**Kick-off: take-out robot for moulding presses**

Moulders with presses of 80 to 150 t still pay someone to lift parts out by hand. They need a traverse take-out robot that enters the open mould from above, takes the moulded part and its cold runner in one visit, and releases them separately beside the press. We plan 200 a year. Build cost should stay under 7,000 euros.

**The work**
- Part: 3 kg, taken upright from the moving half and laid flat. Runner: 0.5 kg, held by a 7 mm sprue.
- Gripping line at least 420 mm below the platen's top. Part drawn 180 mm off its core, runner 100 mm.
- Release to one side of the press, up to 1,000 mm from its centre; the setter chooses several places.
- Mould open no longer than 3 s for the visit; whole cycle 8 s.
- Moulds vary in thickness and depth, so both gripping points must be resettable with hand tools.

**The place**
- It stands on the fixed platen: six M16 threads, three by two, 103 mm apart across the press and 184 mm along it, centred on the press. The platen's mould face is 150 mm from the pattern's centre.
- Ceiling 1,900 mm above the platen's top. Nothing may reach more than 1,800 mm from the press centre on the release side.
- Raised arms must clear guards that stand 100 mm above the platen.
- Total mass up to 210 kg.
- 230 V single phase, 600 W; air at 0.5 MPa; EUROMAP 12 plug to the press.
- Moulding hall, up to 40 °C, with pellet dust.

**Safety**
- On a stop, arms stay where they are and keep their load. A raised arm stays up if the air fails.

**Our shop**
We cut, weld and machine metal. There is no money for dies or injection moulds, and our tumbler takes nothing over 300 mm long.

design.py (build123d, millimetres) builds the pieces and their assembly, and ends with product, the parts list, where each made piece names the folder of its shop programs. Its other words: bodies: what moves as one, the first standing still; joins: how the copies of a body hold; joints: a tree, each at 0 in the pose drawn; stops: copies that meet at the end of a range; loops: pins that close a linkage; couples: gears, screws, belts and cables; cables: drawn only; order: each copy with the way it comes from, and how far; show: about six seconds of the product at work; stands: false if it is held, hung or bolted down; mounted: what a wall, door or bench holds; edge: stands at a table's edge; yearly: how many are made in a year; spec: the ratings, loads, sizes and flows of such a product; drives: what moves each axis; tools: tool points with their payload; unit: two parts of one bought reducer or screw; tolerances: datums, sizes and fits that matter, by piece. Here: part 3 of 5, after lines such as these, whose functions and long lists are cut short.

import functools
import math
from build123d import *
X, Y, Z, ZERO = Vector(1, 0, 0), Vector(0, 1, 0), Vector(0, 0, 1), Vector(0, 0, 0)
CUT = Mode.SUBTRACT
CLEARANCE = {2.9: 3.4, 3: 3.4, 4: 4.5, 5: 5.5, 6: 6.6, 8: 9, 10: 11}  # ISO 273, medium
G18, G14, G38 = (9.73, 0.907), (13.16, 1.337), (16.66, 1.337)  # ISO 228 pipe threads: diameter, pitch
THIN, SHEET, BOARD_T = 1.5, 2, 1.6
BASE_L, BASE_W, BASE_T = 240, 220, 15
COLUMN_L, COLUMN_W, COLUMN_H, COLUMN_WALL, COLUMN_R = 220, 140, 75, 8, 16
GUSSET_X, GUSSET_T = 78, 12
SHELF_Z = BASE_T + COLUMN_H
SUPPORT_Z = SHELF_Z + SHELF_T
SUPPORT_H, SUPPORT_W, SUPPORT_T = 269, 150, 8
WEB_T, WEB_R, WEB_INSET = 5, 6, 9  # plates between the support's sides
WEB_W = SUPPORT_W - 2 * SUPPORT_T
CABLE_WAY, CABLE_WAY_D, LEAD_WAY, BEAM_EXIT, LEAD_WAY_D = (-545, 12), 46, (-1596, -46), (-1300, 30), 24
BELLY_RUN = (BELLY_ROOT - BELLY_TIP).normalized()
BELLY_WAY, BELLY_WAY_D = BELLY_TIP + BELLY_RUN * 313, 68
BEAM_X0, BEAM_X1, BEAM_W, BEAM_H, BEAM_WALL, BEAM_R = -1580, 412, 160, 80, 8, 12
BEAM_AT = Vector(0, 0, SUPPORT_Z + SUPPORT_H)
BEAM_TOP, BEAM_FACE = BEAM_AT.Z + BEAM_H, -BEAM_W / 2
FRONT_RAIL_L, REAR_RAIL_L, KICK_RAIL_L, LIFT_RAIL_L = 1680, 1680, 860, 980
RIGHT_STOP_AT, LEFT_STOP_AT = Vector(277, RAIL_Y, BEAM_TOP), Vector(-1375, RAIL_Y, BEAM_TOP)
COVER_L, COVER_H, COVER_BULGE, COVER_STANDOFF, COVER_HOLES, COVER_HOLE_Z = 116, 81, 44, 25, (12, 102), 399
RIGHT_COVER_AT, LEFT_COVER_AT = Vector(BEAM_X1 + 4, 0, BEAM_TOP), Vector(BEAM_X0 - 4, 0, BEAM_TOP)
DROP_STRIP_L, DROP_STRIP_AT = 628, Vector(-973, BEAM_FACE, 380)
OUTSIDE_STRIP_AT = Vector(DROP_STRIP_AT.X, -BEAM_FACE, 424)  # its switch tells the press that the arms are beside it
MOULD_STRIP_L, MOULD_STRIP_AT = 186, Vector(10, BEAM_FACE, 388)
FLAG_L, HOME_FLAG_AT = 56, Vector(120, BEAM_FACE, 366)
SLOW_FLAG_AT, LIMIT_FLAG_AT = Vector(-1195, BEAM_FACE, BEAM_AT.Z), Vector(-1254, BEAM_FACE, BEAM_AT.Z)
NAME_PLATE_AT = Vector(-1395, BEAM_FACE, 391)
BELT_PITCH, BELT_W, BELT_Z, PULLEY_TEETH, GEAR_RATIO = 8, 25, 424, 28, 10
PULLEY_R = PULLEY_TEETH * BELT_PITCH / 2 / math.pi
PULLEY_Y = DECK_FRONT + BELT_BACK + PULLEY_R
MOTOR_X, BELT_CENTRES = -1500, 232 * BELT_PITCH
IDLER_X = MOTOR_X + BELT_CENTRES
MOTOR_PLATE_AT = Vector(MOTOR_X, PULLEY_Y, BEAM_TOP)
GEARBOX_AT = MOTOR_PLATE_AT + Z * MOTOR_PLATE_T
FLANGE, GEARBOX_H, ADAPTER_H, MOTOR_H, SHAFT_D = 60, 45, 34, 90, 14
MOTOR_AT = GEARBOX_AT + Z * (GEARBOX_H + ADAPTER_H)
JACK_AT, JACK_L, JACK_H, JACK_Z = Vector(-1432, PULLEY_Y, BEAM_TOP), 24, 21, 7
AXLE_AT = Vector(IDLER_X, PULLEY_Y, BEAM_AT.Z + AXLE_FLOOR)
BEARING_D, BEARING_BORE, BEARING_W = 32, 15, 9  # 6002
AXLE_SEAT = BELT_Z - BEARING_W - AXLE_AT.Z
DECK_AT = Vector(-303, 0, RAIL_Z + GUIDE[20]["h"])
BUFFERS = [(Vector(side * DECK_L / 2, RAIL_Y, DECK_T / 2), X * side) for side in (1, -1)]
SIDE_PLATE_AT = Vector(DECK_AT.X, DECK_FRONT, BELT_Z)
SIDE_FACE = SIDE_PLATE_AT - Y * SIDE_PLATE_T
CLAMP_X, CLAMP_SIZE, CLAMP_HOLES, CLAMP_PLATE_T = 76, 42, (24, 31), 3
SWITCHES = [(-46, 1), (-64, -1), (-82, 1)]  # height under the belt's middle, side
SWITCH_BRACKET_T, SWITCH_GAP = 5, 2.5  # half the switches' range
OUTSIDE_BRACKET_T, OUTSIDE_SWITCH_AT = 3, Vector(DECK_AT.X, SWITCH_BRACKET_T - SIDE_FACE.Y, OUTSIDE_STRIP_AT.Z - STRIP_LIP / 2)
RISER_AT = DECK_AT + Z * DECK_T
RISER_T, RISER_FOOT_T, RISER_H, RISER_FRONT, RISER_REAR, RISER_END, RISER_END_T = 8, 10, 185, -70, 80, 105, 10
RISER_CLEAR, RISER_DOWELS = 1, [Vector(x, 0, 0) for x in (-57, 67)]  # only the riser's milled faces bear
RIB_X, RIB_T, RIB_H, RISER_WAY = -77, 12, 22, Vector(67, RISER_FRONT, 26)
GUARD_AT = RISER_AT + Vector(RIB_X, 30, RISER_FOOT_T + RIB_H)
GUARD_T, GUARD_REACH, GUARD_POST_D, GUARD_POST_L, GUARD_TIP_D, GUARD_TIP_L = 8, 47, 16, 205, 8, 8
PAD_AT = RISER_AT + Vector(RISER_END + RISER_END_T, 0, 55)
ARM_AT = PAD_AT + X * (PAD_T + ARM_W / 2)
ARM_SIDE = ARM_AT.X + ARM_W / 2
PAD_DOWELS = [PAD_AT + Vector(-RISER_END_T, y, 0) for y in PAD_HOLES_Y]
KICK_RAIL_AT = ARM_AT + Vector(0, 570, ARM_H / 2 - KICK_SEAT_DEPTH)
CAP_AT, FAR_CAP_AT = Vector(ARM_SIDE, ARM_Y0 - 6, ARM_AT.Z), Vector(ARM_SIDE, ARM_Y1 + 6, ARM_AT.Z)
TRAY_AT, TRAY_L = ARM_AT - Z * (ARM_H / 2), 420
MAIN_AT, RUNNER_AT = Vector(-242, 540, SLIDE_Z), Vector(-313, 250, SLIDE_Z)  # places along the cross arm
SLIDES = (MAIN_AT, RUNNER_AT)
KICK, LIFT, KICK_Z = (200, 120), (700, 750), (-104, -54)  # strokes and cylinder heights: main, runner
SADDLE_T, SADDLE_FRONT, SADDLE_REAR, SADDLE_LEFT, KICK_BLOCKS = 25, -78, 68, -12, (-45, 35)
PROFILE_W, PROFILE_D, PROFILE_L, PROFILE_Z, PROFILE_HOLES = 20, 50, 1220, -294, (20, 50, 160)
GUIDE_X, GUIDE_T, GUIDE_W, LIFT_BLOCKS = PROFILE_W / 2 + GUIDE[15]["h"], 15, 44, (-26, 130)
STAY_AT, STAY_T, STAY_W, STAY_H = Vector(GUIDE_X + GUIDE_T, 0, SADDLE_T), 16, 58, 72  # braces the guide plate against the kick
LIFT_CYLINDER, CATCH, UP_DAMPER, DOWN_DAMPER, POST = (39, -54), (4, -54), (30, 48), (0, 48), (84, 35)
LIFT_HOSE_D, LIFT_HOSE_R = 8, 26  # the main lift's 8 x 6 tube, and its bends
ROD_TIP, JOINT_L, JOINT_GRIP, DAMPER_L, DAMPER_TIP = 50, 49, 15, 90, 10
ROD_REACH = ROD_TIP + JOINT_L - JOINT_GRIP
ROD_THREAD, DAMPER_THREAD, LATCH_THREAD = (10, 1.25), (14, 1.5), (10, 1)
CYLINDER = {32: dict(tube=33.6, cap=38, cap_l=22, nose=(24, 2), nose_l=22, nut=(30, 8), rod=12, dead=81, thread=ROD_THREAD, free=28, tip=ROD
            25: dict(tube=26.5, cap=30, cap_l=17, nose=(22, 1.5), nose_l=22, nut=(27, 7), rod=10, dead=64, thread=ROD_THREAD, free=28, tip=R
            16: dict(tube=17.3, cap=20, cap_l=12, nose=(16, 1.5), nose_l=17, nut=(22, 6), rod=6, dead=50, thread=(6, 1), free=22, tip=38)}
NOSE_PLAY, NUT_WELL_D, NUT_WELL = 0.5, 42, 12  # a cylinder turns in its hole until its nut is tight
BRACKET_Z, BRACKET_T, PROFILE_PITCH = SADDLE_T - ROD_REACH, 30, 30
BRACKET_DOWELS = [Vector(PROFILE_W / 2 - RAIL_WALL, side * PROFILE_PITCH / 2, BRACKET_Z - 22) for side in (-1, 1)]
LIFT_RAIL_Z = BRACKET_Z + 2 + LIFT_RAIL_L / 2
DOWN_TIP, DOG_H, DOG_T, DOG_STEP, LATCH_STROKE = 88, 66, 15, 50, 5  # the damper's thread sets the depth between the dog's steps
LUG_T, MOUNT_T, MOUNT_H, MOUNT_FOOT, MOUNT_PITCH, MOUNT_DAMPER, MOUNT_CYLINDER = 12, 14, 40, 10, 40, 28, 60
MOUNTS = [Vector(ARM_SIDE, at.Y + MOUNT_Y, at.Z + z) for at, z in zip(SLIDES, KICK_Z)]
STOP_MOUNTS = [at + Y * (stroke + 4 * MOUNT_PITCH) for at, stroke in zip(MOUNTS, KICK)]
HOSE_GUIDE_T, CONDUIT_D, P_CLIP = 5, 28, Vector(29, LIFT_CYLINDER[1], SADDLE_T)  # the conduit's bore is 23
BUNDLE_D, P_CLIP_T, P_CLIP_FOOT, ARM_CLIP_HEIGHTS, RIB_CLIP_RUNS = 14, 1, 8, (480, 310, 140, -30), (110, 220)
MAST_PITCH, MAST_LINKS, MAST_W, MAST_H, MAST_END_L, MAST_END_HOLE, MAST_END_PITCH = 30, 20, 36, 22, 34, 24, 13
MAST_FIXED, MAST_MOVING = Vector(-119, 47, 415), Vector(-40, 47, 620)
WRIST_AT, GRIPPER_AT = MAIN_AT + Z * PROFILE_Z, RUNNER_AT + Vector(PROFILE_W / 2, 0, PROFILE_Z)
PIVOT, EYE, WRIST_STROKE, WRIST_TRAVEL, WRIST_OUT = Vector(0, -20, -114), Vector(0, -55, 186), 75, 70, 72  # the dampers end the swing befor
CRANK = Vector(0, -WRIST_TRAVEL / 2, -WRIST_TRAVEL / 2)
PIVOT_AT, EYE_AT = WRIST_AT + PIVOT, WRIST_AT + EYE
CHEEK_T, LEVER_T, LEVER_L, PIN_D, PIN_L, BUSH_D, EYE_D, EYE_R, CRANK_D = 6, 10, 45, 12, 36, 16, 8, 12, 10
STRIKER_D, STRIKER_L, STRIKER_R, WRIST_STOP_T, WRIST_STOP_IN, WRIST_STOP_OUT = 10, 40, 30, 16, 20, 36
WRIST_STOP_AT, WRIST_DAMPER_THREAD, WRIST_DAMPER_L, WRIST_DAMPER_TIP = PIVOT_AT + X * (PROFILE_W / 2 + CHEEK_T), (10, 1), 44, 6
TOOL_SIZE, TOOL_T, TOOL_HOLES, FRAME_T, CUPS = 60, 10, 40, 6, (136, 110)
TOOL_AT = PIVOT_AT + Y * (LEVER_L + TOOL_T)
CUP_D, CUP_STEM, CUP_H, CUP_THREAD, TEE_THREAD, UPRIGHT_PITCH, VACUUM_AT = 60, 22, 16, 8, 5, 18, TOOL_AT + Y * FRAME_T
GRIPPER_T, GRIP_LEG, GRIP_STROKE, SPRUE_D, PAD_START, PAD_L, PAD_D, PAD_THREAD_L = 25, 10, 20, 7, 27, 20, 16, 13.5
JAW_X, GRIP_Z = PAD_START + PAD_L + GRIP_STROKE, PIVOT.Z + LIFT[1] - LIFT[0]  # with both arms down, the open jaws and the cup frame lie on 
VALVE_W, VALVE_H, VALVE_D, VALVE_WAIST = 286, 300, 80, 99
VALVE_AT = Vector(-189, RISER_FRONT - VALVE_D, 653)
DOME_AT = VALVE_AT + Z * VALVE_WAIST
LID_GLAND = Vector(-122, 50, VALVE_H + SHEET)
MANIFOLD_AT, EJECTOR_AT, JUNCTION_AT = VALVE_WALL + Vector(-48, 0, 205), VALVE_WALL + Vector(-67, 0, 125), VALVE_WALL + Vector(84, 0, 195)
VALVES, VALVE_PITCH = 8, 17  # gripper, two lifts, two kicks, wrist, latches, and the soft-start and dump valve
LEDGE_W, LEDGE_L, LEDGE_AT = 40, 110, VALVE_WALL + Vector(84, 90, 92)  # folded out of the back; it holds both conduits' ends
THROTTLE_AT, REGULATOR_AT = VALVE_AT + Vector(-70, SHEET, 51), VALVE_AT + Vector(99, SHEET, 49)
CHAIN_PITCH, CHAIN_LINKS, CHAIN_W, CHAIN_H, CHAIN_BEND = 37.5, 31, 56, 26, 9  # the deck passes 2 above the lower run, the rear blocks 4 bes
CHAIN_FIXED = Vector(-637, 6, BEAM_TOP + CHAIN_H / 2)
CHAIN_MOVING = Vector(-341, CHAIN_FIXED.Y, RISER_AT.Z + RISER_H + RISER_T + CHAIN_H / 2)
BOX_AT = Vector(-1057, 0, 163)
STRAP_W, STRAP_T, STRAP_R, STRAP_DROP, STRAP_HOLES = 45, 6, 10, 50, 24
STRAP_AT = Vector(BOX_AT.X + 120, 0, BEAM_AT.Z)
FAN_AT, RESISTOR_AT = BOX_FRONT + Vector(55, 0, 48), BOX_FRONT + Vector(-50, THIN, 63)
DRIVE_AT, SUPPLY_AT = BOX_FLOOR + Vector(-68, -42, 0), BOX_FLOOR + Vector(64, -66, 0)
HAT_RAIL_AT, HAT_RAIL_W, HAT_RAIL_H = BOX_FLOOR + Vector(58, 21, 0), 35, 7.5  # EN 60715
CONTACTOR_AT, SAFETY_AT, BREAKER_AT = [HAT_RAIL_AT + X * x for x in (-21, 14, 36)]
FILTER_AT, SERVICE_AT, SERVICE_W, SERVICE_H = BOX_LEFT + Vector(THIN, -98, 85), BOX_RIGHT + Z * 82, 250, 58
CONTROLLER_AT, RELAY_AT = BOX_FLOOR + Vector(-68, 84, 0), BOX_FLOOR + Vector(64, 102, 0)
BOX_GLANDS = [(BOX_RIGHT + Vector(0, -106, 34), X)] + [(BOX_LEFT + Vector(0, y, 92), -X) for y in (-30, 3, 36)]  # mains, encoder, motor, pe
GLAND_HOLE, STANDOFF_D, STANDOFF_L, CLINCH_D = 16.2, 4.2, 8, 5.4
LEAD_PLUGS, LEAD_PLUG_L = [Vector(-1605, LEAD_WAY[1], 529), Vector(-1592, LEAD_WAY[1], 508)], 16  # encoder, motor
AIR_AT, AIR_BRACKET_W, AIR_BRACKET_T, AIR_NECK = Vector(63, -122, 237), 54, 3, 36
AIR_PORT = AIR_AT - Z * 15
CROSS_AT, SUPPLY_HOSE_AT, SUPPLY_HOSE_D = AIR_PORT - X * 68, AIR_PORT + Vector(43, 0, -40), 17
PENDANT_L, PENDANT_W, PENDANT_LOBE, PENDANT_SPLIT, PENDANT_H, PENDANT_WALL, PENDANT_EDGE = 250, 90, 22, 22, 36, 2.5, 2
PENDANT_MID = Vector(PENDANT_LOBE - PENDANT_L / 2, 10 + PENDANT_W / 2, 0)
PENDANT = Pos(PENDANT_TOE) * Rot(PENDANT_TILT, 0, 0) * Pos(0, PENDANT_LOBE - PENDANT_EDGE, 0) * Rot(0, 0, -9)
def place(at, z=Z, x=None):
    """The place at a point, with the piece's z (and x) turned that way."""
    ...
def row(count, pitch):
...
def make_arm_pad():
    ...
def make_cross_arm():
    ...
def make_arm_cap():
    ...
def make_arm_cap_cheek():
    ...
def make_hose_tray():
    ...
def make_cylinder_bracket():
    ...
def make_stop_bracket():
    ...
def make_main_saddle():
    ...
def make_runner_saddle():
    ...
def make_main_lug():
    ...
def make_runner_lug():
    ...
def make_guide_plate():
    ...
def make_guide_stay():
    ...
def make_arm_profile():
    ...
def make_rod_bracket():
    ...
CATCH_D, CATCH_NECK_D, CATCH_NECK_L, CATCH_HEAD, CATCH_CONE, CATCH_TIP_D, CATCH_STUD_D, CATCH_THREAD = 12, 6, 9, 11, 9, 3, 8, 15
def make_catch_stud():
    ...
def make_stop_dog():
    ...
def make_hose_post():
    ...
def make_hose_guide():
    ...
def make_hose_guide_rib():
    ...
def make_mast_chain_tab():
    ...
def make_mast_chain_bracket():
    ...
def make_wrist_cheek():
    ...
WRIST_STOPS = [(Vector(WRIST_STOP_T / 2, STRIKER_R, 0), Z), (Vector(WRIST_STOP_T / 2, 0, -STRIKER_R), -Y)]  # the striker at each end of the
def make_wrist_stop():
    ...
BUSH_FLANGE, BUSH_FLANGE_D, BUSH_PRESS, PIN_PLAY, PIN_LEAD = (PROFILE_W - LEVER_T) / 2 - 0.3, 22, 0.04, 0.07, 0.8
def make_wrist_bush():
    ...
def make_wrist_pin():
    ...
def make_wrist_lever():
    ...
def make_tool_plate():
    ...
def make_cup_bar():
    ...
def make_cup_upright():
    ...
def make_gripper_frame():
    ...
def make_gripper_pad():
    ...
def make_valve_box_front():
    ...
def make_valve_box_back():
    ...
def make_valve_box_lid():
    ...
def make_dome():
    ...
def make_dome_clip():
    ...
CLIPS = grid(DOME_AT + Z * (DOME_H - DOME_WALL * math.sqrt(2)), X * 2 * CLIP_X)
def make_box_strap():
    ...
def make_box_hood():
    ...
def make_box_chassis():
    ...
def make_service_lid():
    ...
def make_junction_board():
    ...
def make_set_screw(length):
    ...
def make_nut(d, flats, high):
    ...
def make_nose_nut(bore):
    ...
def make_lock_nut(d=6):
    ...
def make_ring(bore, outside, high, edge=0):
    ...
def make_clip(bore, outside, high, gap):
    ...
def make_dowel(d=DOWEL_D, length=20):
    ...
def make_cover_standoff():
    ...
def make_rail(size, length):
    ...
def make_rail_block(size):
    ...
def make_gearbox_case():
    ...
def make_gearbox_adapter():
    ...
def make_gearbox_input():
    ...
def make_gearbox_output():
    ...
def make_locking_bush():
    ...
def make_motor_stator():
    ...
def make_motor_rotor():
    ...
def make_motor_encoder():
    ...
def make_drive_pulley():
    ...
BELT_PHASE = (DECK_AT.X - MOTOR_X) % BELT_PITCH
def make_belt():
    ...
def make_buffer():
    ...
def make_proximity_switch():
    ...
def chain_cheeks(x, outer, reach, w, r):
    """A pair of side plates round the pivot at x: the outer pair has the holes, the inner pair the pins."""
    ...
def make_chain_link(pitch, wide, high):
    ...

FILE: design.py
def make_mast_chain_end(outer):
    with BuildPart() as end:
        w, r = MAST_W / 2, MAST_H / 2
        prism(Y, -w, w, [(r + 0.5, -r), (MAST_END_L, -r), (MAST_END_L, 6 - r), (r + 6, r), (r + 0.5, r)])
        block(0, MAST_END_L, 6 - w, w - 6, 3 - r, r, CUT)
        chain_cheeks(0, outer, r + 4, w, r)
        drill(grid(X * MAST_END_HOLE, Y * MAST_END_PITCH), -Z, CLEARANCE[MAST_SCREWS[0].d], r)
    return end.part


TONGUE = (-13, 21.5)


def make_chain_end(outer):
    with BuildPart() as end:
        w, r = CHAIN_W / 2, CHAIN_H / 2
        prism(Y, -w, w, [(r + 0.5, -r), (50, -r), (50, 6 - r), (r + 6, r), (r + 0.5, r)])
        block(0, 50, 6 - w, w - 6, 3 - r, r, CUT)
        prism(Y, *TONGUE, [(38, -r), (43, -r), (43, -7.5), (50, -7.5), (50, -5), (38, -5)])  # the lines are tied to this tongue
        chain_cheeks(0, outer, r + 4, w, r)
        clear(CHAIN_SCREWS[0], CHAIN_FIXED)
    return end.part


def make_chain_tie():
    with BuildPart() as tie:
        for out, mode in ((1, Mode.ADD), (0, CUT)):
            left, right = TONGUE[0] - out, TONGUE[1] + out
            prism(X, 44, 48, [(left, -7.5 - out), (right, -7.5 - out), (right, 5 + out, 5 + out), (left, 5 + out, 5 + out)], mode)
    return tie.part


def cylinder_ports(bore, stroke):
    """Where the two ports open, front and rear, and the way they face."""
    size = CYLINDER[bore]
    end = -size["dead"] - stroke
    return [(Vector(size["cap"] / 2, 0, -size["cap_l"] / 2), X), (Vector(size["cap"] / 2, 0, end + size["cap_l"] / 2), X)]


def piston(bore, stroke, out):
    """The middle of a cylinder's piston, where its magnet is, with the rod so far out."""
    return Z * (out - stroke - CYLINDER[bore]["dead"] / 2)


def make_cylinder_body(bore, stroke, eye=False):
    with BuildPart() as body:
        size = CYLINDER[bore]
        end, cap, tube, nose, rod, long = -size["dead"] - stroke, size["cap"] / 2, size["tube"] / 2, size["nose"][0] / 2, size["rod"] / 2 + 0.05, size["cap_l"]
        turned([(0, end), (cap, end), (cap, end + long), (tube, end + long), (tube, -long), (cap, -long), (cap, 0), (nose, 0), (nose, size["nose_l"] - 1), (nose - 1, size["nose_l"]),
                (rod, size["nose_l"]), (rod, -long), (bore / 2, -long), (bore / 2, end + long), (0, end + long)])
        if eye:
            prism(Y, -8, 8, [(-EYE_R, end), (-EYE_R, end - 2 * EYE_R, EYE_R), (EYE_R, end - 2 * EYE_R, EYE_R), (EYE_R, end)])
            drill([(0, -8, end - EYE_R)], Y, EYE_D, 16)
        for at, way in cylinder_ports(bore, stroke):
            if bore == 16:
                boss([at - way], way, 8, 12)  # built-in push-in fittings
            else:
                drill([at], -way, G18[0], 6.5)
    return body.part


def make_cylinder_rod(bore, stroke):
    with BuildPart() as rod:
        size = CYLINDER[bore]
        low, top, r, thread = size["cap_l"] - size["dead"] - stroke + 0.1, -size["cap_l"] - stroke - 0.1, size["rod"] / 2, size["thread"][0] / 2
        turned([(0, low), (bore / 2 - 0.05, low), (bore / 2 - 0.05, top), (r, top), (r, size["free"]), (0, size["free"])])
        boss([Z * size["free"]], Z, 2 * thread, size["tip"] - size["free"])
    return rod.part


ELBOW_MOUTH = Vector(21, 0, 13)


def make_speed_elbow(tube):
    with BuildPart() as elbow:
        turned([(0, -6), (G18[0] / 2, -6), (G18[0] / 2, 0), (6.5, 0), (6.5, 20), (4, 20), (4, 27), (0, 27)])
        boss([Z * ELBOW_MOUTH.Z], X, max(11, tube + 4), ELBOW_MOUTH.X)
        drill([ELBOW_MOUTH], -X, tube, 14)
    return elbow.part


def make_reed_switch(bore, tail=0):
    with BuildPart() as switch:  # with its clip on a tail, it reaches close to a cap
        r = CYLINDER[bore]["tube"] / 2
        turned(rectangle(r, r + 0.8, tail - 4, tail + 4))
        block(-2 * r, 0, 0.6 - r, r - 0.6, tail - 4, tail + 4, CUT)
        block(r + 0.4, r + 2.5, -4, 4, 0, tail + 4)
        block(r + 0.4, r + 8, -4, 4, -12, 12)
    return switch.part


def make_floating_joint():
    with BuildPart() as joint:
        r = ROD_THREAD[0] / 2
        turned([(0, -LUG_T), (r, -LUG_T), (r, 0), (9, 0), (9, 8), (13, 8), (13, 30), (9, 30), (9, JOINT_L), (r, JOINT_L), (r, JOINT_L - JOINT_GRIP - 2), (0, JOINT_L - JOINT_GRIP - 2)])
    return joint.part


def make_damper(size=DAMPER_THREAD, length=DAMPER_L, tip=DAMPER_TIP):
    with BuildPart() as damper:  # its plunger is drawn pushed home
        r, end = size[0] / 2, -tip - length
        turned([(0, 0), (r - 1.5, 0, 1), (r - 1.5, -tip), (r, -tip), (r, end + 1), (r - 1, end), (0, end)])
    return damper.part


def make_latch_body():
    with BuildPart() as body:
        turned([(0, -30), (7, -30), (7, 0), (LATCH_THREAD[0] / 2, 0), (LATCH_THREAD[0] / 2, 7), (3.05, 7), (3.05, -6), (5, -6), (5, -20.2), (0, -20.2)])
    return body.part


def make_latch_pin():
    with BuildPart() as pin:
        tip = CATCH[0] - SADDLE_LEFT - CATCH_NECK_D / 2 - 0.3
        turned([(0, -15.1), (4.95, -15.1), (4.95, -6.1), (3, -6.1), (3, tip), (0, tip)])
    return pin.part


def make_rod_clevis():
    with BuildPart() as clevis:  # DIN 71752, 10 x 40
        prism(X, -10, 10, [(-10, 60), (-10, -12, 8), (10, -12, 8), (10, 60)])
        block(-LEVER_T / 2 - 0.1, LEVER_T / 2 + 0.1, -10, 10, -12, 40, CUT)
        drill([X * -10], X, CRANK_D, 20)
        drill([Z * 40], Z, ROD_THREAD[0], 20)
    return clevis.part


def make_clevis_pin(d, grip, groove, clip):
    with BuildPart() as pin:
        r = d / 2 - 0.025
        turned([(0, -2), (d / 2 + 2, -2), (d / 2 + 2, 0), (r, 0), (r, grip), (groove / 2, grip), (groove / 2, grip + clip + 0.05), (r, grip + clip + 0.05), (r, grip + 3), (r - 0.5, grip + 3.5), (0, grip + 3.5)])
    return pin.part


def make_cup_stem():
    with BuildPart() as stem:
        prism(Z, 0, CUP_STEM, hexagon(14))
        boss([ZERO], -Z, CUP_THREAD, FRAME_T)
        boss([Z * CUP_STEM], Z, 10, 8)
        boss([Z * 10], X, 4, 16)  # hose barb
    return stem.part


def make_vacuum_tee():
    with BuildPart() as tee:
        prism(Z, 0, 18, centred(20, 20, 3))
        boss([ZERO], -Z, TEE_THREAD, FRAME_T - 0.5)
        boss([(-16, y, 10) for y in (-5, 5)], X, 4, 32)
        boss([Z * 10], -Y, 6, 18)
    return tee.part


def make_press_plug():
    with BuildPart() as hood:  # EUROMAP 12
        boss([ZERO], -Y, 26, 24)
        prism(Y, -24, -90, centred(86, 52, 6))
        prism(Y, -80, -90, centred(78, 44, 3), CUT)
    return hood.part


def make_lead_plug():
    with BuildPart() as plug:
        prism(Z, -LEAD_PLUG_L / 2, LEAD_PLUG_L / 2, centred(14, 14, 1))
        block(-2, 2, -9, -7, -5, 5)  # catch
    return plug.part


def make_mains_plug():
    with BuildPart() as plug:  # IEC 60309
        turned([(0, 0), (13, 0), (15, 24), (24, 40), (26, 84), (21.7, 84), (21.7, 120), (19, 120), (19, 86), (0, 86)])
        boss([Z * 86 + (X * 9).rotate(Axis.Z, 120 * k) for k in range(3)], Z, 5, 30)
    return plug.part


def make_suction_cup():
    with BuildPart() as cup:
        turned([(5, 0), (11, 0), (11, 7), (CUP_D / 2, CUP_H - 1), (CUP_D / 2, CUP_H), (5, 10)])
    return cup.part


def make_valve_manifold():
    with BuildPart() as manifold:
        block(-78, 78, -22, 0, -30, 30)
        *working, dump = row(VALVES, VALVE_PITCH)
        with Locations(*[(x, -36, 2) for x in (*working, dump)]):
            Box(VALVE_PITCH - 1, 28, 112)
        boss([(x, -50, z) for x in working for z in (-18, 2)][:-1], -Y, 12, 12)  # work ports; the latches' valve has one, with a twin outlet
        boss([(dump, -50, 2)], -Y, 14, 10)  # knob that vents the manifold and takes a padlock
        boss([(60, -11, -30)], -Z, 16, 14)  # supply
        boss([(74, -14, -30)], -Z, 8, 10)  # the gripper valve's own supply
        boss(grid(Vector(-40, -11, -30), X * 24), -Z, 14, 22)  # silencers
        clear(MANIFOLD_SCREWS, MANIFOLD_AT)
    return manifold.part


def make_ejector():
    with BuildPart() as ejector:
        block(-35, 35, -22, 0, -12, 12)
        block(-15, 15, -44, -22, -12, 12)  # vacuum switch
        boss([(-35, -11, 0)], -X, 16, 28)  # silencer
        boss([(35, -11, 0)], X, 12, 12)  # supply
        boss([(0, -33, -12)], -Z, 12, 8)  # vacuum
        clear(EJECTOR_SCREWS, EJECTOR_AT)
    return ejector.part


def make_throttle_block():
    with BuildPart() as throttle:
        block(-34, 38, 0, 24, -7, 46)
        boss([(-12, 0, 11), (-12, 0, 38), (30, 0, 34)], -Y, 6, 5)  # speed screws
        boss([p for z in (12, 37) for p in grid(Vector(-12, 0, z), X * 11, Z * 9)], -Y, 3.5, 1.2)  # heads of the screws that hold the needles
        tap(THROTTLE_SCREWS, THROTTLE_AT, past=2)
    return throttle.part


def make_grip_regulator():
    with BuildPart() as regulator:
        block(-39, -25, 0, 30, -2, 38)  # its bracket
        block(-25, 20, 20, 60, -20, 20)
        boss([(0, 40, 20)], Z, 28, 28)
        boss([(0, 40, -20)], -Z, 36, 112)  # bowl
        fillet(regulator.edges().group_by(Axis.Z)[0], 12)
        boss([(0, 40, -132)], -Z, 13, 22)  # drain
        boss([(20, 40, 0)], X, 14, 20)
        drill([(0, 20, 0)], Y, G18[0], 8)
        tap(REGULATOR_SCREWS, REGULATOR_AT, past=2)
    return regulator.part


def make_gauge(d, high):
    with BuildPart() as gauge:
        turned([(0, -7), (G18[0] / 2, -7), (G18[0] / 2, 0), (d / 2, 0), (d / 2, high, 1), (d / 2 - 1.5, high), (d / 2 - 1.5, high - 1.5), (0, high - 1.5)])
        with Locations((0, 0, high - 1.5)):
            with PolarLocations(0.36 * d, 11, -45, 297):
                Box(0.08 * d, 0.5, 0.6, mode=CUT)
            with Locations(Rot(0, 0, 225) * Pos(0.1 * d, 0, 0)):
                Box(0.42 * d, 1, 1.2)  # pointer
    return gauge.part


def make_gland():
    with BuildPart() as gland:
        turned([(0, -8), (8, -8), (8, 5.5), (10.6, 5.5), (10.6, 19), (7.6, 25), (0, 25)])
        prism(Z, 0, 3.5, hexagon(19))
        Hole(5.1)
    return gland.part


def make_air_unit_body():
    with BuildPart() as body:
        prism(Z, -40, 0, octagon(56, 6))
        boss([Z * -40], -Z, 54, 24)
        boss([ZERO], Z, AIR_NECK, 14)
        drill([Z * 14], -Z, 10, 14)  # for the setting screw
        drill([Z * -64], Z, 42, 10)  # for the bowl
        for side in (-1, 1):
            drill([AIR_PORT - AIR_AT + X * 28 * side], X * -side, G38[0], 11)
        for side in (-1, 1):  # flutes beside the gauge
            block(side * 14, side * 19, -28, -24, -36, -4, CUT)
        drill([(0, -28, -20)], Y, G18[0], 8)
    return body.part


def make_gauge_bezel():
    with BuildPart() as bezel:
        prism(Z, 0, 8, centred(26, 26, 2))
        turned([(0, 0), (5, 0), (5, 1), (11.1, 1), (11.1, 8), (0, 8)], CUT)
    return bezel.part


def make_hose_clamp():
    with BuildPart() as clamp:
        turned(rectangle(SUPPLY_HOSE_D / 2, SUPPLY_HOSE_D / 2 + 0.7, 0, 8))
        boss([(SUPPLY_HOSE_D / 2 + 3.7, -8, 4)], Y, 7, 16)  # worm housing
    return clamp.part


def make_air_unit_knob():
    with BuildPart() as knob:
        turned([(0, -12), (5, -12), (5, 0), (17.5, 0), (17.5, 22), (17, 52, 3), (0, 52)])
        with Locations(Z * 40):
            with PolarLocations(18, 10):
                Box(4, 4, 28, mode=CUT)
    return knob.part


def make_air_unit_bowl():
    with BuildPart() as bowl:
        turned([(0, 9), (21, 9), (21, 0), (23.5, 0), (22.5, -72, 6), (6, -72), (6, -86), (0, -86)])
        block(-2.5, 2.5, -25, -21, -62, -18, CUT)  # sight slot
    return bowl.part


def make_cross_fitting():
    with BuildPart() as cross:
        boss([X * -20], X, 22, 42)
        boss([Z * -20], Z, 20, 40)
        for way in (X, -X, Z, -Z):  # beads
            boss([way * 15], way, 24, 5)
        prism(X, 22, 40, hexagon(19))
        boss([X * 40], X, G38[0], 10)
        for way in (-X, Z, -Z):
            drill([way * 20], -way, G14[0], 10)
    return cross.part

def make_brass_elbow(thread, size):
    with BuildPart() as elbow:
        boss([ZERO], -Z, thread[0], 9)
        prism(Z, 0, size + 4, centred(size, size, 2))
        boss([Z * (size / 2 + 4)], X, size - 4, 1.8 * size)
        boss([(size, 0, size / 2 + 4)], X, size, 0.6 * size)  # union nut
    return elbow.part


def make_brass_union():
    with BuildPart() as union:
        boss([Z * -9], Z, G14[0], 20)
        prism(Z, 0, 5, hexagon(16))
        prism(Z, 9, 20, hexagon(16))
    return union.part


def make_fan():
    with BuildPart() as fan:  # its captive nuts are drawn as threads
        prism(Y, 0, 25, centred(60, 60, 4))
        drill([ZERO], Y, 57, 25)
        boss([ZERO], Y, 26, 23)
        with Locations(*[Rot(0, 45 + 90 * k, 0) * Pos(20, 1.5, 0) for k in range(4)]):
            Box(20, 3, 3)
        with Locations(*[Rot(0, 360 / 7 * k, 0) * Pos(19, 13, 0) * Rot(35, 0, 0) for k in range(7)]):
            Box(16, 18, 1)
        drill([p - FAN_AT for p in FAN_SCREWS.points], Y, FAN_SCREWS.d, 30)
    return fan.part


def make_fan_filter():
    with BuildPart() as cover:
        prism(Y, -7, 0, centred(78, 76, 6))
        with Locations(*[(0, 0, z) for z in row(9, 4.5)]):
            Box(38, 14, 2, mode=CUT)
        clear(FAN_SCREWS, FAN_AT, sunk=True)
    return cover.part


def make_brake_resistor():
    with BuildPart() as resistor:
        block(-64, 64, 0, 9, -14, 14)
        block(-50, 50, 0, 20, -14, 14)
        tap(RESISTOR_SCREWS, RESISTOR_AT)
    return resistor.part


def make_servo_drive():
    with BuildPart() as drive:
        block(-75, 75, -65, 65, 0, 52)
        with Locations(*[(0, y - 30, 52) for y in row(8, 8)]):
            Box(150, 5, 24, mode=CUT)  # heat sink
        with Locations(*[(x, 45, 56) for x in row(4, 36)]):
            Box(28, 14, 8)  # mains, motor, encoder and control plugs
        tap(DRIVE_SCREWS, DRIVE_AT, past=2)
    return drive.part


def make_power_supply():
    with BuildPart() as supply:
        block(-49.5, 49.5, -41, 41, 0, 30)
        block(34, 49.5, -26, 26, 16, 30, CUT)  # terminals
        tap(SUPPLY_SCREWS, SUPPLY_AT, past=2)
    return supply.part


def make_hat_rail():
    with BuildPart() as rail:
        w, h = HAT_RAIL_W / 2, HAT_RAIL_H - 1
        prism(X, -46, 46, fold([(-w, h), (4 - w, h), (4 - w, 0), (w - 4, 0), (w - 4, h), (w, h)], 1, 0.8))
        clear(HAT_RAIL_SCREWS, HAT_RAIL_AT)
    return rail.part


def make_switchgear(wide, long, high):
    with BuildPart() as unit:  # its origin lies on top of the hat rail
        w, rail = wide / 2, HAT_RAIL_W / 2
        block(-w, w, -long / 2, long / 2, -5, high - 18)
        block(-w, w, -20, 20, 0, high)
        block(-w / 2, w / 2, -4, 4, 0, high + 5)
        block(-w, w, -rail, rail, -1, 0, CUT)
        block(-w, w, 0.6 - rail, rail - 0.6, -5, 0, CUT)
    return unit.part


def make_mains_filter():
    with BuildPart() as can:
        prism(X, 0, 28, centred(72, 40, 3))
        tap(FILTER_SCREWS, FILTER_AT, past=2)
    return can.part


def make_earth_tag():
    with BuildPart() as tag:
        prism(Z, 0, TAG_T, rectangle(-4, 4, -4, 16, 3.5))
        Hole(2.15)
    return tag.part


def make_isolator_body():
    with BuildPart() as switch:
        block(-21, 21, -21, 21, -THIN - 42, -THIN)
        drill([Z * -THIN], -Z, 22, 10)
    return switch.part


def make_isolator_knob():
    with BuildPart() as knob:
        prism(Z, 0, 5, centred(48, 48, 4))
        boss([ZERO], -Z, 22, 10)
        boss([Z * 5], Z, 32, 8)
        prism(Z, 13, 28, centred(9, 40, 3))
    return knob.part


def make_round_socket():
    with BuildPart() as socket:
        prism(Z, 0, 2.5, centred(40, 40, 4))
        turned([(0, -12), (14, -12), (14, 0), (16.5, 0), (16.5, 14), (0, 14)])
        drill(grid(ZERO, X * 32, Y * 32), Z, CLEARANCE[SOCKET_SCREWS.d], 2.5)
    return socket.part


def make_round_plug():
    with BuildPart() as plug:
        turned([(16.5, 5), (19, 5), (19, 22, 1), (15, 22), (15, 42), (9, 50), (9, 60, 1), (5.1, 60), (5.1, 44), (0, 44), (0, 14), (16.5, 14)])
        with Locations(Z * 14):
            with PolarLocations(19, 12):
                Box(2, 3, 20, mode=CUT)
    return plug.part


def make_clinch_nut():
    with BuildPart() as nut:
        turned([(2, -0.9), (CLINCH_D / 2, -0.9), (CLINCH_D / 2, 0), (3.95, 0), (3.95, 2), (2, 2)])
    return nut.part


def make_hose_tie(bore, hose):
    with BuildPart() as tie:  # round a cylinder and the hose beside it
        r = CYLINDER[bore]["tube"] / 2
        lean = math.asin((r - hose / 2) / (r + hose / 2))
        for out, mode in ((r + 1.2, Mode.ADD), (r, CUT)):
            knee = out * math.tan(lean / 2)
            prism(Z, 0, 4, [(-out, -out, out), (knee, -out, out), (out / math.sin(lean), 0, out - r + hose / 2), (knee, out, out), (-out, out, out)], mode)
    return tie.part


def make_p_clip(d):
    with BuildPart() as clip:
        r, toe = d / 2 + P_CLIP_T, clip_screw(d).Y + 6
        prism(X, -6, 6, [(toe, 0), (toe, P_CLIP_T), (r, P_CLIP_T), (r, 2 * r, r), (-r, 2 * r, r), (-r, 0, r)])
        drill([(-6, 0, r)], X, d, 12)
        drill([clip_screw(d)], -Z, CLEARANCE[P_CLIP_SCREW.d], P_CLIP_T)
    return clip.part


def make_keypad():
    with BuildPart() as keypad:
        prism(Z, 0, 0.8, centred(144, 78, 5))
        with Locations(Z * 0.8):
            with GridLocations(17, 12, 8, 6):
                Box(13, 9, 1.6)
    return keypad.part


def make_display():
    with BuildPart() as display:
        block(-28, 28, -38, 38, -PENDANT_WALL - 3, -PENDANT_WALL)
        block(-23.6, 23.6, -32.6, 32.6, -PENDANT_WALL, -0.5)
    return display.part


def make_stop_button_body():
    with BuildPart() as body:
        turned([(0, -28), (7.5, -28), (7.5, -10), (8, -10), (8, 0), (10, 0), (10, 7), (0, 7)])
    return body.part


def make_stop_button_head():
    with BuildPart() as head:
        turned([(0, 7), (7, 7), (7, 13), (12, 13), (12, 22, 4), (0, 22)])
    return head.part


def make_grommet(bore, hole, wall):
    with BuildPart() as grommet:
        r = hole / 2
        turned([(bore / 2, -wall - 1.5), (r + 1, -wall - 1.5), (r + 1, -wall), (r, -wall), (r, 0), (r + 1.5, 0), (r + 1.5, 1.5), (bore / 2, 1.5)])
    return grommet.part


# ---------------------------------------------------------------- the drag chains' lines

def chain_line(bends):
    """The pivots of the chain from the carriage to the beam, and each link's heading, for these bends at the pivots."""
    pivots, headings, heading = [CHAIN_FIXED], [], 0
    for bend in bends[::-1]:
        pivots.insert(0, pivots[0] - (X * CHAIN_PITCH).rotate(Axis.Y, heading))
        headings.insert(0, heading)
        heading += bend
    return pivots, headings


def chain_bends(travel):
    """The bend at each pivot with the carriage moved so far: the upper run sags a little, and the lower run lies on the beam."""
    start, turn, sag = 15.5 + travel / 2 / CHAIN_PITCH, 20, {1: -1.5, 2: -1.5}
    for _ in range(40):
        bends = [sag.get(k, 0) + turn * max(0, min(k + 1, start + CHAIN_BEND) - max(k, start)) for k in range(CHAIN_LINKS)]
        headings = [math.radians(sum(bends[k + 1:])) for k in range(CHAIN_LINKS)]
        start += (CHAIN_MOVING.X + travel - CHAIN_FIXED.X + CHAIN_PITCH * sum(map(math.cos, headings))) / 2 / CHAIN_PITCH
        turn += math.degrees((CHAIN_FIXED.Z - CHAIN_MOVING.Z) / CHAIN_PITCH + sum(map(math.sin, headings))) / CHAIN_BEND / (start + 2)
    return [180 - sum(bends)] + bends[1:]


def mast_line(bends):
    """The pivots of the mast's chain from the slide to the arm, and each link's heading."""
    pivots, headings = [MAIN_AT + MAST_FIXED], [sum(bends[:k + 1]) - 90 for k in range(MAST_LINKS)]
    for heading in headings:
        pivots.append(pivots[-1] + (X * MAST_PITCH).rotate(Axis.Y, heading))
    return pivots, headings


def mast_bends(drop):
    """The bend at each pivot with the main arm lowered so far: two upright runs, and an arch between them."""
    middle, half = 14 - drop / 2 / MAST_PITCH, 2
    for _ in range(40):
        bends = [90 / half * max(0, min(k + 1, middle + half) - max(k, middle - half)) for k in range(MAST_LINKS)]
        miss = MAIN_AT + MAST_MOVING - Z * drop - mast_line(bends)[0][-1]
        middle, half = middle + miss.Z / 2 / MAST_PITCH, half + miss.X / 2 / MAST_PITCH
    return bends


CHAIN_BENDS, MAST_BENDS = chain_bends(0), mast_bends(0)
CHAIN_PIVOTS, CHAIN_HEADINGS = chain_line(CHAIN_BENDS)
MAST_PIVOTS, MAST_HEADINGS = mast_line(MAST_BENDS)

# Places that the assembly and the hoses share
PULLEY = Pos(MOTOR_X, PULLEY_Y, 0) * Rot(0, 0, math.degrees(BELT_PHASE / PULLEY_R) - 90)
KICK_CYLINDERS = [place(at + Vector(MOUNT_CYLINDER, -MOUNT_T / 2, 0), Y, X) for at in MOUNTS]
LIFT_CYLINDERS = [place(at + Vector(*LIFT_CYLINDER, SADDLE_T), -Z, X) for at in SLIDES]
WRIST_CYLINDER = place(EYE_AT - Z * (CYLINDER[32]["dead"] + WRIST_STROKE + EYE_R), -Z, -Y)
GRIP_CYLINDER = place(GRIPPER_AT + Z * GRIP_Z, X, Z)
PORTED = [(KICK_CYLINDERS[0], 25, KICK[0]), (KICK_CYLINDERS[1], 25, KICK[1]), (LIFT_CYLINDERS[0], 25, LIFT[0]), (LIFT_CYLINDERS[1], 25, LIFT[1]), (WRIST_CYLINDER, 32, WRIST_STROKE)]
ELBOW_WAYS = [-Z, -Z, -Y, -Y, Y, Z, Y, Z, Y, Y]
ELBOWS = [frame * place(*port, way) for (frame, port), way in zip([(frame, port) for frame, *cylinder in PORTED for port in cylinder_ports(*cylinder)], ELBOW_WAYS)]
REEDS = [frame * place(piston(25, stroke, out), Z, way) for frame, stroke, way in ((KICK_CYLINDERS[0], KICK[0], -Y), (KICK_CYLINDERS[1], KICK[1], -Y), (LIFT_CYLINDERS[1], LIFT[1], Y), (LIFT_CYLINDERS[0], LIFT[0], Y)) for out in (stroke, 0)]
MAST_REEDS = [frame * place(piston(32, stroke, out), -Z if out > stroke / 2 else Z, way) for frame, stroke, out, way in (
    (WRIST_CYLINDER, WRIST_STROKE, WRIST_OUT, X), (WRIST_CYLINDER, WRIST_STROKE, WRIST_OUT - WRIST_TRAVEL, X))]
GRIP_REED = GRIP_CYLINDER * place(piston(16, GRIP_STROKE, GRIP_STROKE - SPRUE_D), Z, Y)  # on with a sprue in the jaws; off when they are open, or shut on nothing
LUGS = [Vector(ARM_AT.X, at.Y + SADDLE_REAR, at.Z) for at in SLIDES]
LATCHES = [place(at + Vector(SADDLE_LEFT, CATCH[1], SADDLE_T / 2), X) for at in SLIDES]
CUP_PLACES = [place(p, Y, X * math.copysign(1, TOOL_AT.X - p.X)) for p in grid(TOOL_AT + Y * 2 * FRAME_T, X * CUPS[0], Z * CUPS[1])]
CHEEK_SPAN = PROFILE_W + 2 * CHEEK_T
LEDGE_CLIPS = [at * Pos(0, -clip_screw(CONDUIT_D).Y, 0) for at in (place(LEDGE_AT - Z * SHEET, -Z, -X), place(LEDGE_AT, Z, -X))]  # main, runner
SIDE_CLIP = place(SIDE_PLATE_SCREWS.points[2], -Y, Z) * Pos(-clip_screw(BUNDLE_D))
BOARD_PLACES = {"controller": Pos(CONTROLLER_AT + Z * (STANDOFF_L - THIN)), "relay": Pos(RELAY_AT + Z * (STANDOFF_L - THIN)),
                "junction": place(JUNCTION_AT - Y * (STANDOFF_L - SHEET), -Y), "pendant": PENDANT * place(PENDANT_MID + Z * PENDANT_SPLIT, -Z)}


def copies(piece, places):
    return [(at if isinstance(at, Location) else Pos(at)) * piece for at in places]


if __name__ == "__main__":
    assembly = Compound(children=[
        Pos(0, 0, 0) * make_base_plate(),  # Base plate-1
        Pos(0, 0, BASE_T) * make_column(),  # Column-1
        *copies(make_gusset(), [Rot(0, 0, turn) * Pos(x, COLUMN_W / 2, BASE_T) for turn in (0, 180) for x in (-GUSSET_X, GUSSET_X)]),  # Gusset
        Pos(0, 0, SHELF_Z) * make_shelf_plate(),  # Shelf plate-1
        *copies(make_support_side(), [Vector(0, y, SUPPORT_Z) for y in (-SUPPORT_W / 2, WEB_W / 2)]),  # Support side
        Pos(0, 0, SUPPORT_Z) * make_support_belly(),  # Support belly-1
        Pos(0, 0, SUPPORT_Z) * make_support_back(),  # Support back-1
        Pos(BEAM_AT) * make_beam(),  # Beam-1
        Pos(FRONT_RAIL_AT) * make_rail(20, FRONT_RAIL_L),  # Front rail-1
        Pos(REAR_RAIL_AT) * make_rail(20, REAR_RAIL_L),  # Rear rail-1
        *copies(make_rail_block(20), [place(at, Z, X * (at.X - DECK_AT.X)) for at in TRAVERSE_BLOCKS]),  # Rail block
        *copies(make_rail_block(20), [place((ARM_AT.X, at.Y + y, KICK_RAIL_AT.Z), Z, Y * y) for at in SLIDES for y in KICK_BLOCKS]),  # Rail block
        *copies(make_end_stop(), [RIGHT_STOP_AT, place(LEFT_STOP_AT, Z, -X)]),  # End stop
        *copies(make_buffer(), [place(DECK_AT + at, way) for at, way in BUFFERS]),  # Buffer
        *copies(make_cover_standoff(), [place((x, BEAM_FACE, COVER_HOLE_Z), -Y) for x in COVER_XS]),  # Cover standoff
        Pos(RIGHT_COVER_AT) * make_idler_cover_skirt(),  # Idler cover skirt-1
        Pos(RIGHT_COVER_AT) * make_idler_cover_top(),  # Idler cover top-1
        Pos(LEFT_COVER_AT) * make_motor_cover_skirt(),  # Motor cover skirt-1
        Pos(LEFT_COVER_AT) * make_motor_cover_top(),  # Motor cover top-1
        Pos(*LEAD_WAY, BEAM_TOP + THIN) * make_grommet(17, LEAD_WAY_D, THIN),  # Lead grommet-1
        *copies(make_grommet(21, LEAD_WAY_D, BEAM_WALL), [place((*BEAM_EXIT, BEAM_AT.Z), -Z), place(RISER_AT + RISER_WAY, -Y)]),  # Wall grommet
        *copies(make_grommet(42, CABLE_WAY_D, BEAM_WALL), [place((*CABLE_WAY, BEAM_AT.Z), -Z), Vector(*CABLE_WAY, BEAM_TOP)]),  # Beam grommet
        place(BELLY_WAY + Z * SUPPORT_Z, Y.cross(BELLY_RUN), Y) * make_grommet(63, BELLY_WAY_D, WEB_T),  # Belly grommet-1
        *copies(make_drop_zone_strip(), [DROP_STRIP_AT, place(OUTSIDE_STRIP_AT, Z, -X)]),  # Drop zone strip
        Pos(MOULD_STRIP_AT) * make_mould_zone_strip(),  # Mould zone strip-1
        Pos(HOME_FLAG_AT) * make_home_flag(),  # Home flag-1
        Pos(SLOW_FLAG_AT) * make_slow_flag(),  # Slow flag-1
        Pos(LIMIT_FLAG_AT) * make_limit_flag(),  # Limit flag-1
        Pos(NAME_PLATE_AT) * make_name_plate(),  # Name plate-1

        Pos(MOTOR_PLATE_AT) * make_motor_plate(),  # Motor plate-1
        Pos(JACK_AT) * make_jack_block(),  # Jack block-1
        place(JACK_AT + Vector(JACK_L / 2, 0, JACK_Z), X) * make_nut(5, 8, 4.7),  # Jack nut-1
        Pos(GEARBOX_AT) * make_gearbox_case(),  # Gearbox case-1
        Pos(GEARBOX_AT + Z * GEARBOX_H) * make_gearbox_adapter(),  # Gearbox adapter-1
        Pos(MOTOR_AT) * make_gearbox_input(),  # Gearbox input-1
        PULLEY * Pos(0, 0, GEARBOX_AT.Z) * make_gearbox_output(),  # Gearbox output-1
        PULLEY * Pos(0, 0, BELT_Z) * make_locking_bush(),  # Locking bush-1
        PULLEY * Pos(0, 0, BELT_Z) * make_drive_pulley(),  # Drive pulley-1
        Pos(MOTOR_AT) * make_motor_stator(),  # Motor stator-1
        Pos(MOTOR_AT) * make_motor_rotor(),  # Motor rotor-1
        Pos(MOTOR_AT + Z * MOTOR_H) * make_motor_encoder(),  # Motor encoder-1
        Pos(LEAD_PLUGS[0]) * make_lead_plug(),  # Encoder plug-1
        Pos(LEAD_PLUGS[1]) * make_lead_plug(),  # Lead plug-1
        Pos(MOTOR_X, PULLEY_Y, BELT_Z) * make_belt(),  # Belt-1
        Pos(AXLE_AT) * make_idler_axle(),  # Idler axle-1
        Pos(IDLER_X, PULLEY_Y, BELT_Z) * make_idler(),  # Idler-1
        *copies(make_ring(BEARING_BORE, 20.4, BEARING_W, 0.3), [AXLE_AT + Z * (AXLE_SEAT + z) for z in (0, BEARING_W)]),  # Bearing inner ring
        *copies(make_ring(20.6, BEARING_D, BEARING_W, 0.3), [AXLE_AT + Z * (AXLE_SEAT + z) for z in (0, BEARING_W)]),  # Bearing outer ring
        Pos(AXLE_AT + Z * AXLE_GROOVE) * make_clip(AXLE_GROOVE_D, 19, 1, 2),  # Circlip-1

        Pos(DECK_AT) * make_deck(),  # Deck-1
        Pos(SIDE_PLATE_AT) * make_side_plate(),  # Side plate-1
        Pos(BELT_CLAMP_AT) * make_belt_clamp(),  # Belt clamp-1
        *copies(make_clamp_plate(), grid(SIDE_FACE, X * 2 * CLAMP_X)),  # Clamp plate
        Pos(SIDE_FACE) * make_switch_bracket(),  # Switch bracket-1
        *copies(make_proximity_switch(), [place(SIDE_FACE + Vector(0, -SWITCH_BRACKET_T, z), Z * side, X * side) for z, side in SWITCHES] + [place(OUTSIDE_SWITCH_AT, Z, -X)]),  # Proximity switch
        Pos(OUTSIDE_SWITCH_AT) * make_outside_bracket(),  # Outside bracket-1
        Pos(RISER_AT) * make_riser_foot(),  # Riser foot-1
        Pos(RISER_AT) * make_riser_front(),  # Riser front-1
        Pos(RISER_AT) * make_riser_rear(),  # Riser rear-1
        Pos(RISER_AT) * make_riser_end(),  # Riser end-1
        Pos(RISER_AT + Z * RISER_H) * make_riser_top(),  # Riser top-1
        Pos(GUARD_AT) * make_riser_rib(),  # Riser rib-1
        Pos(GUARD_AT) * make_guard_foot(),  # Guard foot-1
        Pos(GUARD_AT + Vector(GUARD_T + GUARD_POST_D / 2 - GUARD_REACH, 24, 20)) * make_guard_post(),  # Guard post-1
        Pos(PAD_AT) * make_arm_pad(),  # Arm pad-1
        *copies(make_dowel(), [place(p, X) for p in PAD_DOWELS] + [place(at + p, X) for at in SLIDES for p in BRACKET_DOWELS]),  # Dowel
        *copies(make_dowel(), [place(RISER_AT + p + Z * RISER_FOOT_T, -Z) for p in RISER_DOWELS]),  # Dowel
        Pos(ARM_AT) * make_cross_arm(),  # Cross arm-1
        place(KICK_RAIL_AT, Z, Y) * make_rail(20, KICK_RAIL_L),  # Kick rail-1
        *copies(make_arm_cap(), [CAP_AT, place(FAR_CAP_AT, -Z)]),  # Arm cap
        *copies(make_arm_cap_cheek(), [CAP_AT, place(FAR_CAP_AT, -Z)]),  # Arm cap cheek
        Pos(TRAY_AT) * make_hose_tray(),  # Hose tray-1

        *copies(make_cylinder_bracket(), MOUNTS),  # Cylinder bracket
        *copies(make_stop_bracket(), STOP_MOUNTS),  # Stop bracket
        KICK_CYLINDERS[0] * make_cylinder_body(25, KICK[0]),  # Main kick cylinder-1
        KICK_CYLINDERS[0] * make_cylinder_rod(25, KICK[0]),  # Main kick rod-1
        KICK_CYLINDERS[1] * make_cylinder_body(25, KICK[1]),  # Runner kick cylinder-1
        KICK_CYLINDERS[1] * make_cylinder_rod(25, KICK[1]),  # Runner kick rod-1
        Pos(MAIN_AT) * make_main_saddle(),  # Main saddle-1
        Pos(RUNNER_AT) * make_runner_saddle(),  # Runner saddle-1
        Pos(LUGS[0]) * make_main_lug(),  # Main lug-1
        Pos(LUGS[1]) * make_runner_lug(),  # Runner lug-1
        *copies(make_guide_plate(), [at + X * GUIDE_X for at in SLIDES]),  # Guide plate
        *copies(make_guide_stay(), [at + STAY_AT for at in SLIDES]),  # Guide stay
        *copies(make_rail_block(15), [place(at + Vector(PROFILE_W / 2, 0, z), X, Z) for at in SLIDES for z in LIFT_BLOCKS]),  # Lift block
        *copies(make_rail(15, LIFT_RAIL_L), [place(at + Vector(PROFILE_W / 2, 0, LIFT_RAIL_Z), X, Z) for at in SLIDES]),  # Lift rail
        *copies(make_arm_profile(), [at + Z * PROFILE_Z for at in SLIDES]),  # Arm profile
        *copies(make_rod_bracket(), [at + Z * BRACKET_Z for at in SLIDES]),  # Rod bracket
        *copies(make_catch_stud(), [at + Vector(*CATCH, BRACKET_Z) for at in SLIDES]),  # Catch stud
        *copies(make_latch_body(), LATCHES),  # Latch cylinder
        *copies(make_latch_pin(), LATCHES),  # Latch pin
        *copies(make_stop_dog(), DOGS),  # Stop dog
        LIFT_CYLINDERS[0] * make_cylinder_body(25, LIFT[0]),  # Main lift cylinder-1
        LIFT_CYLINDERS[0] * make_cylinder_rod(25, LIFT[0]),  # Main lift rod-1
        LIFT_CYLINDERS[1] * make_cylinder_body(25, LIFT[1]),  # Runner lift cylinder-1
        LIFT_CYLINDERS[1] * make_cylinder_rod(25, LIFT[1]),  # Runner lift rod-1
        *copies(make_nose_nut(25), [frame * Pos(0, 0, MOUNT_T) for frame in KICK_CYLINDERS] + [frame * Pos(0, 0, SADDLE_T - NUT_WELL) for frame in LIFT_CYLINDERS]),  # Nose nut
        *copies(make_floating_joint(), [frame * place(Z * ROD_REACH, -Z) for frame in KICK_CYLINDERS + LIFT_CYLINDERS]),  # Floating joint
        *copies(make_nut(10, 16, 5), [frame * Pos(0, 0, ROD_TIP - JOINT_GRIP - 5) for frame in KICK_CYLINDERS + LIFT_CYLINDERS + [WRIST_CYLINDER * Pos(0, 0, WRIST_OUT)]]),  # Rod nut
        *copies(make_damper(), [place((ARM_SIDE + MOUNT_DAMPER, lug.Y, at.Z), Y) for at, lug in zip(MOUNTS, LUGS)]),  # Damper
        *copies(make_damper(), [place((ARM_SIDE + MOUNT_DAMPER, lug.Y + LUG_T + stroke, at.Z), -Y) for at, lug, stroke in zip(MOUNTS, LUGS, KICK)]),  # Damper
        *copies(make_damper(), [place(at + Vector(*UP_DAMPER, BRACKET_Z), -Z) for at in SLIDES] + [at + Vector(*DOWN_DAMPER, DOWN_TIP) for at in SLIDES]),  # Damper
        *copies(make_nut(14, 19, 6), [place(at + Vector(MOUNT_DAMPER, side * MOUNT_T / 2, 0), Y * side, Z) for side, mounts in ((-1, MOUNTS), (1, STOP_MOUNTS)) for at in mounts]),  # Damper nut
        *copies(make_nut(14, 19, 6), [at + Vector(*damper, SADDLE_T) for damper in (UP_DAMPER, DOWN_DAMPER) for at in SLIDES]),  # Damper nut
        *copies(make_speed_elbow(6), ELBOWS[:4] + ELBOWS[6:8]),  # Speed elbow
        *copies(make_speed_elbow(LIFT_HOSE_D), ELBOWS[4:6]),  # Main lift elbow
        *copies(make_speed_elbow(4), ELBOWS[8:]),  # Wrist elbow
        *copies(make_reed_switch(25), REEDS),  # Reed switch
        *copies(make_reed_switch(32, 20), MAST_REEDS),  # Mast reed switch
        *copies(make_hose_tie(25, LIFT_HOSE_D), [LIFT_CYLINDERS[0] * Pos(0, 0, z) for z in (-360, -590)]),  # Main hose tie
        *copies(make_hose_tie(25, 6), [LIFT_CYLINDERS[1] * Pos(0, 0, z) for z in (-485, -545, -755)]),  # Runner hose tie

        *copies(make_p_clip(CONDUIT_D), [frame * Pos(P_CLIP) for frame in OVER_RAIL] + LEDGE_CLIPS),  # Conduit clip
        Pos(MAIN_AT + Vector(*POST, SADDLE_T)) * make_hose_post(),  # Hose post-1
        Pos(MAIN_AT + Y * SADDLE_REAR) * make_hose_guide(),  # Hose guide-1
        Pos(MAIN_AT + Y * SADDLE_REAR) * make_hose_guide_rib(),  # Hose guide rib-1
        *copies(make_p_clip(BUNDLE_D), [MAIN[0] * at for at in ARM_CLIPS + RIB_CLIPS] + [SIDE_CLIP] + [BOTH[1] * at for at in ARM_CLIPS]),  # Lead clip
        Pos(MAIN_AT + MAST_FIXED) * make_mast_chain_tab(),  # Mast chain tab-1
        Pos(MAIN_AT) * make_mast_chain_bracket(),  # Mast chain bracket-1
        place(MAIN_AT + MAST_FIXED, -X, -Z) * make_mast_chain_end(False),  # Mast chain anchor-1
        place(MAIN_AT + MAST_MOVING, -X, -Z) * make_mast_chain_end(True),  # Mast chain driver-1
        *copies(make_chain_link(MAST_PITCH, MAST_W, MAST_H), [Pos(at) * Rot(0, heading, 0) for at, heading in zip(MAST_PIVOTS, MAST_HEADINGS)]),  # Mast chain link

        *copies(make_wrist_cheek(), [WRIST_AT + X * x for x in (-CHEEK_SPAN / 2, PROFILE_W / 2)]),  # Wrist cheek
        *copies(make_wrist_bush(), [place(PIVOT_AT + X * (side * PROFILE_W / 2), X * side) for side in (-1, 1)]),  # Wrist bush
        place(PIVOT_AT, X) * make_wrist_pin(),  # Wrist pin-1
        Pos(PIVOT_AT) * make_wrist_lever(),  # Wrist lever-1
        place(PIVOT_AT - Z * ((PIN_D - PIN_PLAY) / 2 + 12), -Z) * make_set_screw(12),  # Set screw-1
        place(PIVOT_AT + Vector(-LEVER_T / 2, STRIKER_R, 0), X) * make_dowel(STRIKER_D, STRIKER_L),  # Wrist striker-1
        Pos(WRIST_STOP_AT) * make_wrist_stop(),  # Wrist stop-1
        *copies(make_damper(WRIST_DAMPER_THREAD, WRIST_DAMPER_L, WRIST_DAMPER_TIP), [place(WRIST_STOP_AT + at + way * (STRIKER_D / 2), -way) for at, way in WRIST_STOPS]),  # Wrist damper
        *copies(make_nut(10, 13, 4), [place(WRIST_STOP_AT + at + way * WRIST_STOP_OUT, way) for at, way in WRIST_STOPS]),  # Wrist damper nut
        WRIST_CYLINDER * make_cylinder_body(32, WRIST_STROKE, eye=True),  # Wrist cylinder-1
        WRIST_CYLINDER * Pos(0, 0, WRIST_OUT) * make_cylinder_rod(32, WRIST_STROKE),  # Wrist rod-1
        Pos(PIVOT_AT + CRANK) * make_rod_clevis(),  # Rod clevis-1
        place(PIVOT_AT + CRANK - X * 10, X) * make_clevis_pin(CRANK_D, 20.2, 8, 1),  # Crank pin-1
        place(PIVOT_AT + CRANK + X * 10.2, X) * make_clip(8, 16, 1, 6.5),  # Crank clip-1
        place(EYE_AT - X * (CHEEK_SPAN / 2), X) * make_clevis_pin(EYE_D, CHEEK_SPAN + 0.8, 6, 0.7),  # Eye pin-1
        place(EYE_AT + X * (CHEEK_SPAN / 2 + 0.8), X) * make_clip(6, 12, 0.7, 5.2),  # Eye clip-1
        *copies(make_lock_nut(), [place(p + X * CHEEK_SPAN, X) for p in CHEEK_SCREWS.points]),  # Nut M6
        Pos(TOOL_AT) * make_tool_plate(),  # Tool plate-1
        Pos(TOOL_AT) * make_cup_bar(),  # Cup bar-1
        *copies(make_cup_upright(), grid(TOOL_AT + Y * FRAME_T, X * CUPS[0])),  # Cup upright
        *copies(make_cup_stem(), CUP_PLACES),  # Cup stem
        *copies(make_suction_cup(), [at * Pos(0, 0, CUP_STEM) for at in CUP_PLACES]),  # Suction cup
        place(VACUUM_AT, Y, -X) * make_vacuum_tee(),  # Vacuum tee-1
        Pos(GRIPPER_AT) * make_gripper_frame(),  # Gripper frame-1
        GRIP_CYLINDER * make_cylinder_body(16, GRIP_STROKE),  # Gripper cylinder-1
        GRIP_CYLINDER * make_cylinder_rod(16, GRIP_STROKE),  # Gripper rod-1
        GRIP_CYLINDER * Pos(0, 0, GRIP_LEG) * make_nose_nut(16),  # Gripper nose nut-1
        GRIP_REED * make_reed_switch(16),  # Grip reed switch-1
        GRIP_CYLINDER * Pos(0, 0, PAD_START) * make_gripper_pad(),  # Gripper pad-1
        GRIP_CYLINDER * Pos(0, 0, PAD_START - 3) * make_nut(6, 10, 3),  # Pad nut-1

        Pos(VALVE_AT) * make_valve_box_back(),  # Valve box back-1
        place(LEDGE_AT - Z * (SHEET + P_CLIP_T), -Z) * make_lock_nut(5),  # Nut M5-1
        Pos(VALVE_AT) * make_valve_box_front(),  # Valve box front-1
        Pos(VALVE_AT + Z * VALVE_H) * make_valve_box_lid(),  # Valve box lid-1
        Pos(DOME_AT) * make_dome(),  # Dome-1
        *copies(make_dome_clip(), CLIPS),  # Dome clip
        Pos(MANIFOLD_AT) * make_valve_manifold(),  # Valve manifold-1
        Pos(EJECTOR_AT) * make_ejector(),  # Ejector-1
        Pos(THROTTLE_AT) * make_throttle_block(),  # Throttle block-1
        Pos(REGULATOR_AT) * make_grip_regulator(),  # Grip regulator-1
        place(REGULATOR_AT + Y * 20, -Y) * make_gauge(37, 22),  # Grip gauge-1
        BOARD_PLACES["junction"] * make_junction_board(),  # Junction board-1
        *copies(make_ring(3, STANDOFF_D, STANDOFF_L), [place(p, -Y) for p in board_holes("junction", JUNCTION_AT + Y * SHEET, X, Z)] + [p - Z * THIN for p in BOX_BOARDS]),  # Board standoff
        *copies(make_gland(), [VALVE_AT + LID_GLAND] + [place(at, way) for at, way in BOX_GLANDS]),  # Gland
        *copies(make_nut(16, 20, 4), [place(VALVE_AT + LID_GLAND - Z * 2 * SHEET, -Z)] + [place(at - way * THIN, -way) for at, way in BOX_GLANDS]),  # Gland nut

        Pos(CHAIN_FIXED) * make_chain_end(True),  # Chain anchor-1
        Pos(CHAIN_MOVING) * make_chain_end(False),  # Chain driver-1
        *copies(make_chain_tie(), [CHAIN_FIXED, CHAIN_MOVING]),  # Chain tie
        *copies(make_chain_link(CHAIN_PITCH, CHAIN_W, CHAIN_H), [Pos(at) * Rot(0, heading, 0) for at, heading in zip(CHAIN_PIVOTS, CHAIN_HEADINGS)]),  # Chain link

        *copies(make_box_strap(), [STRAP_AT, place(STRAP_AT, Z, -X)]),  # Box strap
        Pos(BOX_AT) * make_box_hood(),  # Box hood-1
        *copies(make_lock_nut(), [place(p - s.way * (STRAP_T + THIN), -s.way) for s in HANGER_SCREWS for p in s.points]),  # Nut M6
        Pos(BOX_AT) * make_box_chassis(),  # Box chassis-1
        Pos(SERVICE_AT) * make_service_lid(),  # Service lid-1
        Pos(FAN_AT + Y * THIN) * make_fan(),  # Fan-1
        Pos(FAN_AT) * make_fan_filter(),  # Fan filter-1
        Pos(RESISTOR_AT) * make_brake_resistor(),  # Brake resistor-1
        Pos(DRIVE_AT) * make_servo_drive(),  # Servo drive-1
        Pos(SUPPLY_AT) * make_power_supply(),  # Power supply-1
        Pos(HAT_RAIL_AT) * make_hat_rail(),  # Hat rail-1
        Pos(CONTACTOR_AT + Z * HAT_RAIL_H) * make_switchgear(45, 58, 57),  # Contactor-1
